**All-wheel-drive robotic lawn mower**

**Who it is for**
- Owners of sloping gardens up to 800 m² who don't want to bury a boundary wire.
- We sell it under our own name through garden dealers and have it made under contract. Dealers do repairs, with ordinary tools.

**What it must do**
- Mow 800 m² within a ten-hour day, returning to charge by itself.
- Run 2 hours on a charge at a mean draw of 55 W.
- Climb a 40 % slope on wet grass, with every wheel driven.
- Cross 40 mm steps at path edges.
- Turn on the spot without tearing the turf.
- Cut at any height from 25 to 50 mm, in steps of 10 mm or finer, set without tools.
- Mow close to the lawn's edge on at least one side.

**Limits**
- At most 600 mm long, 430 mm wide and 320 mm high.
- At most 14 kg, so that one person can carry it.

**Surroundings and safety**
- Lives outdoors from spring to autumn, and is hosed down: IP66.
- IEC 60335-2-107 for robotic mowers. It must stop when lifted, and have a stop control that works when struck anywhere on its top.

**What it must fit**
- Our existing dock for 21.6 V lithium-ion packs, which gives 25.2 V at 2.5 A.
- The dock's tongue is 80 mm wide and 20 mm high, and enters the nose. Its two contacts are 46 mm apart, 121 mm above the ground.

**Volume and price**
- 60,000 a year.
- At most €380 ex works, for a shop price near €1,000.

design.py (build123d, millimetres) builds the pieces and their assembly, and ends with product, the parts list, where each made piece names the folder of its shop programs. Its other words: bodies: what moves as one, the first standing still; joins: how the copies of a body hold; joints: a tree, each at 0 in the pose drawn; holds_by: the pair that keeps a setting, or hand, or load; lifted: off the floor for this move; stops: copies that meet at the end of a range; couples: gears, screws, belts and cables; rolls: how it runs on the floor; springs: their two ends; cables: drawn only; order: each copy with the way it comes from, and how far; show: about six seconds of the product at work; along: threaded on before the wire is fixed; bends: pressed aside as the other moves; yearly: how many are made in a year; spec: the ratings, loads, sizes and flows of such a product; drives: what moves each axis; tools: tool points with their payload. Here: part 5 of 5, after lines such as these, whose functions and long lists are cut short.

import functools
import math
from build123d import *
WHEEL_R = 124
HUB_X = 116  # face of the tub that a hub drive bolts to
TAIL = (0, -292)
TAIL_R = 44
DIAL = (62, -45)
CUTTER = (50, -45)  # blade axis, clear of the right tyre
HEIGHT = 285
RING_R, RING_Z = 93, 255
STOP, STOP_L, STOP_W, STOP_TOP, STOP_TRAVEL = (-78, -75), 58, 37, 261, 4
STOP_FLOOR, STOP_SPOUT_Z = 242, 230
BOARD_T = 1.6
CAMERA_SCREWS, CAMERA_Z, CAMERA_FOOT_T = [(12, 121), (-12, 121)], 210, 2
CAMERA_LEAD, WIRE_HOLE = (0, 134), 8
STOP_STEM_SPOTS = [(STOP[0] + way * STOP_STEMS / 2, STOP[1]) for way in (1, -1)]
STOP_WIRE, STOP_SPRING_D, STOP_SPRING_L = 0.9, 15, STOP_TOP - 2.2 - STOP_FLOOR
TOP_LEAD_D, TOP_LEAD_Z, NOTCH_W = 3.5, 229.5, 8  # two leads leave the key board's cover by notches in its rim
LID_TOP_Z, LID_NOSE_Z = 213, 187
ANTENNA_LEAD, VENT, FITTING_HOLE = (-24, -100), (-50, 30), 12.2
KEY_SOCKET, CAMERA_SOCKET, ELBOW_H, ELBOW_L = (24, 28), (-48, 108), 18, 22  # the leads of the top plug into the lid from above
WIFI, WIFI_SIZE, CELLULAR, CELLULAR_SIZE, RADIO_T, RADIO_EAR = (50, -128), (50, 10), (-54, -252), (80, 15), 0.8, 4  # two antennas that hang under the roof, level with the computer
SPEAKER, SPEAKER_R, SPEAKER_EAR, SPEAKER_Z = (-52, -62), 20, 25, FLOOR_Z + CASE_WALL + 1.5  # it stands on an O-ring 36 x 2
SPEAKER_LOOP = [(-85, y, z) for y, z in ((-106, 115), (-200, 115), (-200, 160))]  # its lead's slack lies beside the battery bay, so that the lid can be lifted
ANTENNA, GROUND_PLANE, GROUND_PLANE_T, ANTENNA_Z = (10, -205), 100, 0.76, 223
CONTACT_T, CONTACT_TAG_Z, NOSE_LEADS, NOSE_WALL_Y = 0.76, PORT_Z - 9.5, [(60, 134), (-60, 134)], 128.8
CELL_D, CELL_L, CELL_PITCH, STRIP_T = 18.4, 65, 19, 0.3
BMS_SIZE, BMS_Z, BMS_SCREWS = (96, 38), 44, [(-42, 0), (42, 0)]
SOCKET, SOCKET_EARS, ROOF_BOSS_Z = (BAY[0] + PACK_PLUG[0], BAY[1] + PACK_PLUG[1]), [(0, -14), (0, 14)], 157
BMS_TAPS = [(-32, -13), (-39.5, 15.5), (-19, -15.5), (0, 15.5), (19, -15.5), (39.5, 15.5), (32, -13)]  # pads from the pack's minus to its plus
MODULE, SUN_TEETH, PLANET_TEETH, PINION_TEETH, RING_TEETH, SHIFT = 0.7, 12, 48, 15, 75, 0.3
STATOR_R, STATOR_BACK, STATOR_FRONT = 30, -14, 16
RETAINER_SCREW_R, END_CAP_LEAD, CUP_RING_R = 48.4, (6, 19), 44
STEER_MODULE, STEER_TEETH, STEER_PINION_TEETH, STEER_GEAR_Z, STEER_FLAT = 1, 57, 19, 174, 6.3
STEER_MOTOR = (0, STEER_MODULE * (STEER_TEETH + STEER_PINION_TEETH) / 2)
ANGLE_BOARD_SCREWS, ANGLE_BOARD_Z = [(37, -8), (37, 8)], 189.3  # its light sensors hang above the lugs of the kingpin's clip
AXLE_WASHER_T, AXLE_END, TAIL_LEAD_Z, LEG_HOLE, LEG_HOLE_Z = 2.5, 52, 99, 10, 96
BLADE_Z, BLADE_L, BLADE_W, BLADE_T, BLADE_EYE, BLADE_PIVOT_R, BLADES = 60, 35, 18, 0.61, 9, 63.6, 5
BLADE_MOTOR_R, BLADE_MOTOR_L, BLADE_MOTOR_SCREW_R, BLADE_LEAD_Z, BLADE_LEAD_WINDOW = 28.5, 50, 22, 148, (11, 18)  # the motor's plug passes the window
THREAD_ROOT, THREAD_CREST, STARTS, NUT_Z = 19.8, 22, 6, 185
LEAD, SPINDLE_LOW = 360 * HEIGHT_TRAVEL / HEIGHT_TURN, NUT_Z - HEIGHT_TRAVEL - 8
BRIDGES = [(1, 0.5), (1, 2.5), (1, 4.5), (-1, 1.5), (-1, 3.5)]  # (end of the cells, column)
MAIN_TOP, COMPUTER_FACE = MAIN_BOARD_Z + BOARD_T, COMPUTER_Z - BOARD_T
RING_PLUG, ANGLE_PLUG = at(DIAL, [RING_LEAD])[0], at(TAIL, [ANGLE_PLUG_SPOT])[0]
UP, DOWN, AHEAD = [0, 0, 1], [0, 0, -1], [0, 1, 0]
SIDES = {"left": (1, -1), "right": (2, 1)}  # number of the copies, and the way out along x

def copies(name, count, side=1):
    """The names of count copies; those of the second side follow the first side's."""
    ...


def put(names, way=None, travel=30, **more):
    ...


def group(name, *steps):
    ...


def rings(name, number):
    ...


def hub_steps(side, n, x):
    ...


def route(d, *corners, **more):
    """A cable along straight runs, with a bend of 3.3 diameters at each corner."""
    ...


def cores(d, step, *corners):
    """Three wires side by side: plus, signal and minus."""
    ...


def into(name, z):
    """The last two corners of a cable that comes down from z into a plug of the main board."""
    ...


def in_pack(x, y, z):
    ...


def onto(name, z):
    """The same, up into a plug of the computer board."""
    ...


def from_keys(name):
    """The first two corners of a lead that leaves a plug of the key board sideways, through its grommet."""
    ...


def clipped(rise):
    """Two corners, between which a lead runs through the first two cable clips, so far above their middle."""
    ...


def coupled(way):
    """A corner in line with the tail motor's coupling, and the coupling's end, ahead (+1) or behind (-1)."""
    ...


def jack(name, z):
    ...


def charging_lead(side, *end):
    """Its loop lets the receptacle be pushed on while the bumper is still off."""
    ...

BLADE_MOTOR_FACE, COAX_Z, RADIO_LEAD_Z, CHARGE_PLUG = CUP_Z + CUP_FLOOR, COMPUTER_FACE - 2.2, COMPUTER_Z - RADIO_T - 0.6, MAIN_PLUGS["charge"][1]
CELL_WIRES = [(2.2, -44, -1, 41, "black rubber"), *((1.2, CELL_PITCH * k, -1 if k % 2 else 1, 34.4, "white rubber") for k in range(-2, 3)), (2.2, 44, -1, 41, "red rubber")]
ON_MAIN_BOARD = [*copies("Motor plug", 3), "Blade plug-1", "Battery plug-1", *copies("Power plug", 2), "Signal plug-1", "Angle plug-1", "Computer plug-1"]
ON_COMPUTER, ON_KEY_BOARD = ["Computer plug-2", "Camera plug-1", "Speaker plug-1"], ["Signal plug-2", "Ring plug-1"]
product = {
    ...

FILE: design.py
    "couples": [
        *({"follows": f"{side} planet {k + 1}", "drive": f"{side} wheel", "ratio": RING_TEETH / PINION_TEETH, "between": [copies("Planet", 3, n)[k], f"Ring gear cup-{n}"]} for side, (n, _) in SIDES.items() for k in range(3)),
        # The sun meshes with all three planets, of which one is named
        *({"follows": f"{side} rotor", "drive": f"{side} planet 1", "ratio": -PLANET_TEETH / SUN_TEETH, "between": [f"Sun gear-{n}", copies("Planet", 3, n)[0]]} for side, (n, _) in SIDES.items()),
        {"follows": "steering pinion", "drive": "steering", "ratio": -STEER_TEETH / STEER_PINION_TEETH, "between": ["Steering pinion-1", "Steering gear-1"]},
        {"follows": "cutting height", "drive": "knob", "ratio": -LEAD / 360, "between": ["Height nut-1", "Height spindle-1"], "starts": STARTS},
    ],
    "bends": [["Detent spring-1", "Height spindle-1"]],
    "springs": [{"copy": f"Stop spring-{k + 1}", "from": ["frame", [*spot, STOP_FLOOR]], "to": ["stop key", [*spot, STOP_FLOOR + STOP_SPRING_L]]} for k, spot in enumerate(STOP_STEM_SPOTS)],
    "rolls": {"along": AHEAD, "wheels": [["left wheel", "Tyre-1"], ["right wheel", "Tyre-2"], ["tail wheel", "Tail tyre-1"]]},
    # Wheels: 0.22 N m x 48/12 x 75/15 x 0.87; steering: 0.6 N m x 3 x 0.9; speeds are those of 0.5 m/s, and 2500 rpm at the disc
    "drives": [
        *({"joint": f"{side} wheel", "by": [f"Wheel stator-{n}", f"Wheel rotor-{n}"], "rated": 3.8, "peak": 6, "speed": 235, "brake": False} for side, (n, _) in SIDES.items()),
        {"joint": "steering", "by": ["Steering motor-1", "Steering motor shaft-1"], "rated": 1.6, "peak": 3, "speed": 120, "brake": False},
        {"joint": "tail wheel", "by": ["Tail motor axle-1", "Tail motor drum-1"], "rated": 1, "peak": 2, "speed": 650, "brake": False},
        {"joint": "blade disc", "by": ["Blade motor-1", "Blade motor shaft-1"], "rated": 0.25, "peak": 0.4, "speed": 15000, "brake": False},
    ],
    "tools": [{"on": "Blade disc-1", "at": [*CUTTER, BLADE_Z], "payload_kg": 0}],
    # Rails: 21.6 V, 15 A at most, from the pack, through its protection board and 20 A fuse, its plug in the bay's socket, the battery lead (two contacts each way), the main board's 15 A blade fuse and the main switch, a FET;
    # 25.2 V 2.5 A from the contacts, through a diode; 5 V 2 A from each of two converters on the main board, one of them for the computer; 3.3 V 0.5 A from regulators on the main and key boards, and 2 A from a converter on the computer board.
    # The pack wakes as it is plugged in, and its own controller closes its FETs. The first key, or the dock's voltage, closes the main switch, which the mower's controller then holds; open, it cuts off all drives and boards.
    # Left wheel, right wheel (2.5 A peak each) and tail wheel (1.5 A): an L6234 bridge each. Blade (4.4 A, 7 A peak): three BTN8982 half bridges. Each has an 8-core lead for phases and Hall sensors.
    # Steering motor (1 A): a DRV8871 bridge, by a 2-core lead. Angle sensor: a timer of the controller, by the angle lead.
    # Stop key: two Hall switches on the key board, by the key lead. Lift: two light sensors over the kingpin's flag, by the angle lead. One of each pair tells the controller;
    # the other clears a latch, whose gates hold all phases on ground, so that the motors brake, until the controller arms it anew.
    # Obstacles are seen by the camera, a bump is felt by the wheel motors' current, and tilt by the inertial sensor.
    # Keys, display and light ring: the key lead and the ring lead, whose two boards lie in sealed rooms of the top panel. Camera, speaker and the three antennas: the computer board, each by its own lead.
    # The key lead and the camera lead plug into the lid from above, with slack to hold the top 120 clear of it.
    # The tail motor's lead goes through fork and kingpin with its plug on, before the guard is fitted; its slack is drawn up as the roller goes in.
    "cables": [
        route(4.5, (-HUB_X - STATOR_BACK, -END_CAP_LEAD[0], WHEEL_R + END_CAP_LEAD[1]), (-66, -END_CAP_LEAD[0], WHEEL_R + END_CAP_LEAD[1]), *into("left", WHEEL_R + END_CAP_LEAD[1])),
        route(4.5, (HUB_X + STATOR_BACK, END_CAP_LEAD[0], WHEEL_R + END_CAP_LEAD[1]), (64, END_CAP_LEAD[0], WHEEL_R + END_CAP_LEAD[1]), *into("right", WHEEL_R + END_CAP_LEAD[1])),
        route(4, *((x, TAIL[1], z, "fork") for x, z in ((AXLE_END + 3, TAIL_R + 3.5), (AXLE_END + 3, 57), (42.5, 74), (42.5, TAIL_LEAD_Z), (0, TAIL_LEAD_Z), (0, 186))), (*TAIL, 205.5), (-8, -255, 203), *coupled(-1)),
        route(4, *coupled(1)[::-1], (-34, -76, 160), (-36, 10, 160), *into("tail", 150)),
        route(4.5, (CUTTER[0] - 16, CUTTER[1], BLADE_MOTOR_FACE + BLADE_MOTOR_L, "cutter"), (CUTTER[0] - 16, CUTTER[1], BLADE_LEAD_Z, "cutter"), (-16, CUTTER[1], BLADE_LEAD_Z, "cutter"),
              (-14, -4, 108), (-2, 22, 160), *into("blade", 160)),
        *cores(1.6, (3, 0), (TAIL[0], TAIL[1] + STEER_MOTOR[1] + 13, 130), (0, -212, 130), *clipped(-1), (-12, -90, 180), (-12, 20, 180), *into("steering", 160))[::2],
        *cores(1.5, (1.6, 0), (*ANGLE_PLUG, ANGLE_BOARD_Z + BOARD_T + 9), (*ANGLE_PLUG, 206), (24, -260, 204), *clipped(1.5), (-4, -100, 190), (-4, 20, 190), *into("angle", 150)),
        route(5, (*SOCKET, ROOF_BOSS_Z + 5), (*SOCKET, 186), (-8, -112, 172), (-46, -80, 164), (-46, 20, 166), *into("battery", 160), finish="red rubber"),
        route(2.5, *charging_lead(1, (NOSE_LEADS[0][0], 108, NOSE_LEADS[0][1]), (CHARGE_PLUG[0] - 2, CHARGE_PLUG[1] - 2, 142)), finish="red rubber"),
        route(2.5, *charging_lead(-1, (NOSE_LEADS[1][0], CHARGE_PLUG[1] + 2, NOSE_LEADS[1][1]))),
        route(TOP_LEAD_D, *from_keys("signal"), (-4, -84, 222), (34, -84, 222), *((KEY_SOCKET[0], KEY_SOCKET[1] - ELBOW_L - by, LID_TOP_Z + ELBOW_H) for by in (26, 0)), finish="white rubber"),
        route(3.5, (*KEY_SOCKET, LID_TOP_Z - 10), (*KEY_SOCKET, 184), (80, 26, 178), (86, 82, 166), (44, 70, 156), *into("keys", 150), finish="white rubber"),
        route(TOP_LEAD_D, *from_keys("ring"), (*RING_PLUG, 228), (*RING_PLUG, RING_Z), finish="white rubber"),
        route(3.5, *onto("computer", 172)[::-1], (-30, -60, 178), (-30, 40, 172), *into("computer", 160), finish="white rubber"),
        route(3.5, (*CAMERA_LEAD, CAMERA_Z - CAMERA_FOOT_T), (*CAMERA_LEAD, 191), (-105, 132, 191), *((CAMERA_SOCKET[0] - ELBOW_L - by, CAMERA_SOCKET[1], LID_NOSE_Z + ELBOW_H) for by in (35, 0))),
        route(3.5, (*CAMERA_SOCKET, LID_NOSE_Z - 10), (*CAMERA_SOCKET, 156), (-62, 50, 190), (-62, -90, 186), *onto("camera", 174)),
        route(2.5, (SPEAKER[0], SPEAKER[1], SPEAKER_Z + 18), (*SPEAKER, 130), *SPEAKER_LOOP, *onto("speaker", 160)),
        route(2.5, (ANTENNA[0] - 10, ANTENNA[1] + 25, 230), (ANTENNA[0] - 10, -140, 230), (*ANTENNA_LEAD, 230), (*ANTENNA_LEAD, 186), jack("satellite", 186), jack("satellite", COMPUTER_FACE - 1.3)),
        route(1.13, *((WIFI[0] - 8, WIFI[1] - by, RADIO_LEAD_Z) for by in (0, 14)), (10, -160, COAX_Z), (0, -214, COAX_Z), (jack("wifi", 0)[0], -214, COAX_Z), jack("wifi", COAX_Z)),
        route(1.13, *((CELLULAR[0], CELLULAR[1] + by, RADIO_LEAD_Z) for by in (0, 20)), (-20, -222, COAX_Z), (-20, -198, COAX_Z), jack("cellular", COAX_Z)),
        *(route(d, in_pack(x, end * CELL_L / 2, z), in_pack(*pad, BMS_Z - d / 2), finish=finish) for (d, x, end, z, finish), pad in zip(CELL_WIRES, BMS_TAPS)),
    ],
    "order": [
        *hub_steps("left", 1, -1), *hub_steps("right", 2, 1),
        group("cell block", put("Cell-1"), put("Cell-2", UP), put("End strip-1", [0, -1, 0]), *(step for k, (end, column) in sorted(enumerate(BRIDGES), key=lambda b: b[1][1])
              for step in (put(f"Cell-{int(2 * column) + 2}", [1, 0, 0]), put(f"Cell-{int(2 * column) + 3}", UP), put(f"Bridge strip-{k + 1}", [0, end, 0]))), put("End strip-2", [0, -1, 0])),
        group("protection board", put("Protection board-1"), put("Pack plug-1", UP, 10)),
        group("pack cover", put("Pack cover-1"), put("@protection board", DOWN, 30), put(copies("Protection board screw", 2), DOWN, 15), put(copies("Pack pad", 2), UP, 10)),
        group("pack", put("@cell block"), put("@pack cover", UP, 20), put("Pack tray-1", DOWN, 45)),  # the cell wires are soldered before the tray goes on
        group("cup", put("Motor cup-1"), put("Blade motor ring-1", UP, 100), put(["Blade motor-1", "Blade motor shaft-1"], UP, 120), put("Height nut-1", UP, 10), put(copies("Nut screw", 2), UP, 35)),
        group("cutter", put("Cutter guide-1"), put(copies("Guide insert", 4), UP, 10), put("@cup", UP, 140), put("Guide cover-1", UP, 10), put(copies("Guide cover screw", 4), UP, 15),
              put("Height spindle-1", UP, 75, lead=LEAD, at=[*DIAL, NUT_Z]), put("Detent spring-1", UP, 10), put("Detent screw-1", UP, 12), put("Spindle ring-1", UP, 55)),
        group("disc", put("Blade disc-1"), put(copies("Disc insert", BLADES), DOWN, 10), put(copies("Blade", BLADES), DOWN, 10), put(copies("Blade screw", BLADES), DOWN, 12)),
        group("angle board", put("Angle board-1"), put("Angle plug-2", UP, 10)),
        group("steering gear", put("Steering gear-1"), put("Angle magnet-1", UP, 15)),
        group("steering", put("Steering housing-1"), put(rings("Kingpin bearing", 1), DOWN, 22), put(rings("Kingpin bearing", 2), UP, 30), put(["Steering motor-1", "Steering motor shaft-1"], DOWN, 65),
              put(copies("Steering motor screw", 2), UP, 14), put("@steering gear", UP, 56), put("Kingpin seal-1", DOWN, 12), put("Kingpin-1", DOWN, 70), put("Kingpin clip-1", UP, 10), put("Lift flag-1", UP, 10),
              put("Kingpin clip-2", UP, 10), put("Steering pinion-1", UP, 20), put("@angle board", UP, 10), put(copies("Angle board screw", 2), UP, 14), put("Steering ring-1", DOWN, 25)),
        group("coupling", put("Cable clip-3"), put("Tail coupling-1", AHEAD, 30)),
        group("bumper", put("Bumper-1"), put(copies("Charging contact", 2), AHEAD, 45), put(copies("Contact screw", 4), AHEAD, 50), put(copies("Receptacle", 2), [0, -1, 0], 20)),
        group("roller", put(["Tail motor axle-1", "Tail motor drum-1"]), put("Tail tyre-1", [1, 0, 0], 85)),
        group("main board", put("Main board-1"), put(ON_MAIN_BOARD, UP, 10)),
        group("computer", put("Computer board-1"), put(["Processor-1", *ON_COMPUTER], DOWN, 10), put("Thermal pad-1", DOWN, 10)),
        group("lid", put("Lid-1"), put("Antenna grommet-1", UP, 12), put(["Vent-1", "Lid socket-1", "Camera socket-1"], UP, 50), put(["Vent nut-1", *copies("Lid socket nut", 2)], DOWN, 45),
              put(["Wifi antenna-1", "Cellular antenna-1"], DOWN, 45), put(copies("Antenna screw", 4), DOWN, 40), put("@computer", DOWN, 45), put(copies("Computer screw", 4), DOWN, 40), put("Heat spreader-1", DOWN, 35),
              put(copies("Spreader screw", 4), DOWN, 35), put("Ground plane-1", UP, 10), put(copies("Ground plane screw", 4), UP, 14), put("Satellite antenna-1", UP, 10)),
        group("stop key", put("Stop key-1"), put("Stop magnet-1", DOWN, 15)),
        group("key board", put("Key board-1"), put(ON_KEY_BOARD, DOWN, 10)),
        group("key cover", put("Key board cover-1"), put(copies("Key grommet", 2), UP, 15), put("Key gasket-1", UP, 10)),
        group("dome", put("Dome-1"), put("Dial-1", UP, 12)),
        group("panel", put("Top panel-1"), put(copies("Stop spring", 2), UP, 15), put("@stop key", UP, 36), put(copies("Stop washer", 2), DOWN, 20), put(copies("Stop screw", 2), DOWN, 30), put("@key board", DOWN, 20),
              put(copies("Key board screw", 4), DOWN, 25), put("@key cover", DOWN, 25), put(copies("Key cover screw", 4), DOWN, 25), put("Keypad-1", UP, 20), put("Antenna cover-1", UP, 20), put(copies("Cover screw", 4), DOWN, 32),
              put("Ring board-1", UP, 20), put(copies("Ring board screw", 3), UP, 14), put("Ring lead seal-1", DOWN, 35), put(["Outer light seal-1", "Inner light seal-1"], UP, 20),
              put("Light ring-1", UP, 20), put("Knob-1", UP, 22), put("@dome", UP, 32), put(copies("Dome screw", 4), DOWN, 50)),
        group("top", put("Shell-1"), put("Camera window-1", AHEAD, 30), put("Camera-1", DOWN, 150), put(copies("Camera screw", 2), DOWN, 130), put("@panel", UP, 55), put(copies("Panel screw", 8), DOWN, 25)),
        put("Tub-1"), *(put(copies("Mount insert", 4, n), [x, 0, 0], 15) for n, x in SIDES.values()), put(copies("Bay insert", 8), DOWN, 20), put(copies("Nose grommet", 2), AHEAD, 20),
        put("Bay socket-1", UP, 35), put(copies("Socket screw", 2), UP, 30), put(copies("Cable clip", 2), UP, 25), put(copies("Clip screw", 2), UP, 30),
        put("@pack", DOWN, 85), put("Battery strap-1", DOWN, 20), put(copies("Strap screw", 2), DOWN, 25), put("Hatch gasket-1", DOWN, 20), put("Battery hatch-1", DOWN, 20), put(copies("Hatch screw", 6), DOWN, 25),
        put("Speaker ring-1", UP, 95), put("Speaker-1", UP, 95), put(copies("Speaker screw", 2), UP, 95), put("Cup seal-1", UP, 95), put("@cutter", UP, 115), put(copies("Guide screw", 4), UP, 115),
        put("Blade shield-1", DOWN, 20), put(copies("Blade motor screw", 4), DOWN, 30), put("Disc hub-1", DOWN, 20), put("Hub set screw-1", AHEAD, 14), put("Hub washer-1", DOWN, 10), put("Hub screw-1", DOWN, 15),
        put("@disc", DOWN, 15), put(copies("Disc screw", 3), DOWN, 18),
        put("@main board", UP, 85), put(copies("Main board screw", 6), UP, 90),
        *(step for side, (n, x) in SIDES.items() for step in (put(f"@{side} hub", [x, 0, 0], 40), put(copies("Carrier screw", 4, n), [x, 0, 0], 20))),
        put("@steering", UP, 80), put(copies("Deck screw", 4), UP, 40), put("Fork-1", DOWN, 20), put(copies("Fork screw", 2), DOWN, 85), put("Lead guard-1", DOWN, 75), put(copies("Fork screw", 2, 2), DOWN, 85), put("@roller", DOWN, 65),
        *(put(f"{name}-{k + 1}", [x, 0, 0], 20) for name in ("Axle washer", "Axle nut") for k, x in enumerate((1, -1))),
        put("Cable seal-1", UP, 14), put("@coupling", UP, 25), put("Clip screw-3", UP, 30), put("Lid seal-1", UP, 20), put("@lid", UP, 100), put(copies("Lid screw", 16), UP, 50),
        put("@bumper", AHEAD, 45), put(copies("Bumper screw", 2), AHEAD, 50), put(copies("Bumper screw", 2, 2), DOWN, 20),
        put("@top", UP, 170), put(copies("Shell screw", 6), DOWN, 45), put("Skirt-1", DOWN, 150), put(copies("Skirt screw", 6), DOWN, 60),
        *(step for side, (n, x) in SIDES.items() for step in (put(f"@{side} wheel", [x, 0, 0], 45), put(copies("Wheel screw", 5, n), [x, 0, 0], 20), put(f"Wheel cap-{n}", [x, 0, 0], 20))),
    ],
    "show": [
        {"move": {"knob": 240}, "seconds": 1.2},
        {"move": {"roll": 500, "blade disc": -2160}, "seconds": 2, "steady": True},
        {"move": {"steering": 75, "blade disc": -2880}, "seconds": 0.8},
        {"move": {"steering": -75, "blade disc": -3960}, "seconds": 1.2},
        {"move": {"steering": 0, "roll": 700, "blade disc": -4680}, "seconds": 0.8},
        {"move": {"stop key": STOP_TRAVEL}, "seconds": 0.3},
        {"move": {"stop key": 0, "knob": 0}, "seconds": 0.8},
    ],
    "spec": {"size": [385, 545, HEIGHT], "grams": 12300, "volts": 21.6, "watts": 55, "ip": 66, "run_hours": 2},
}
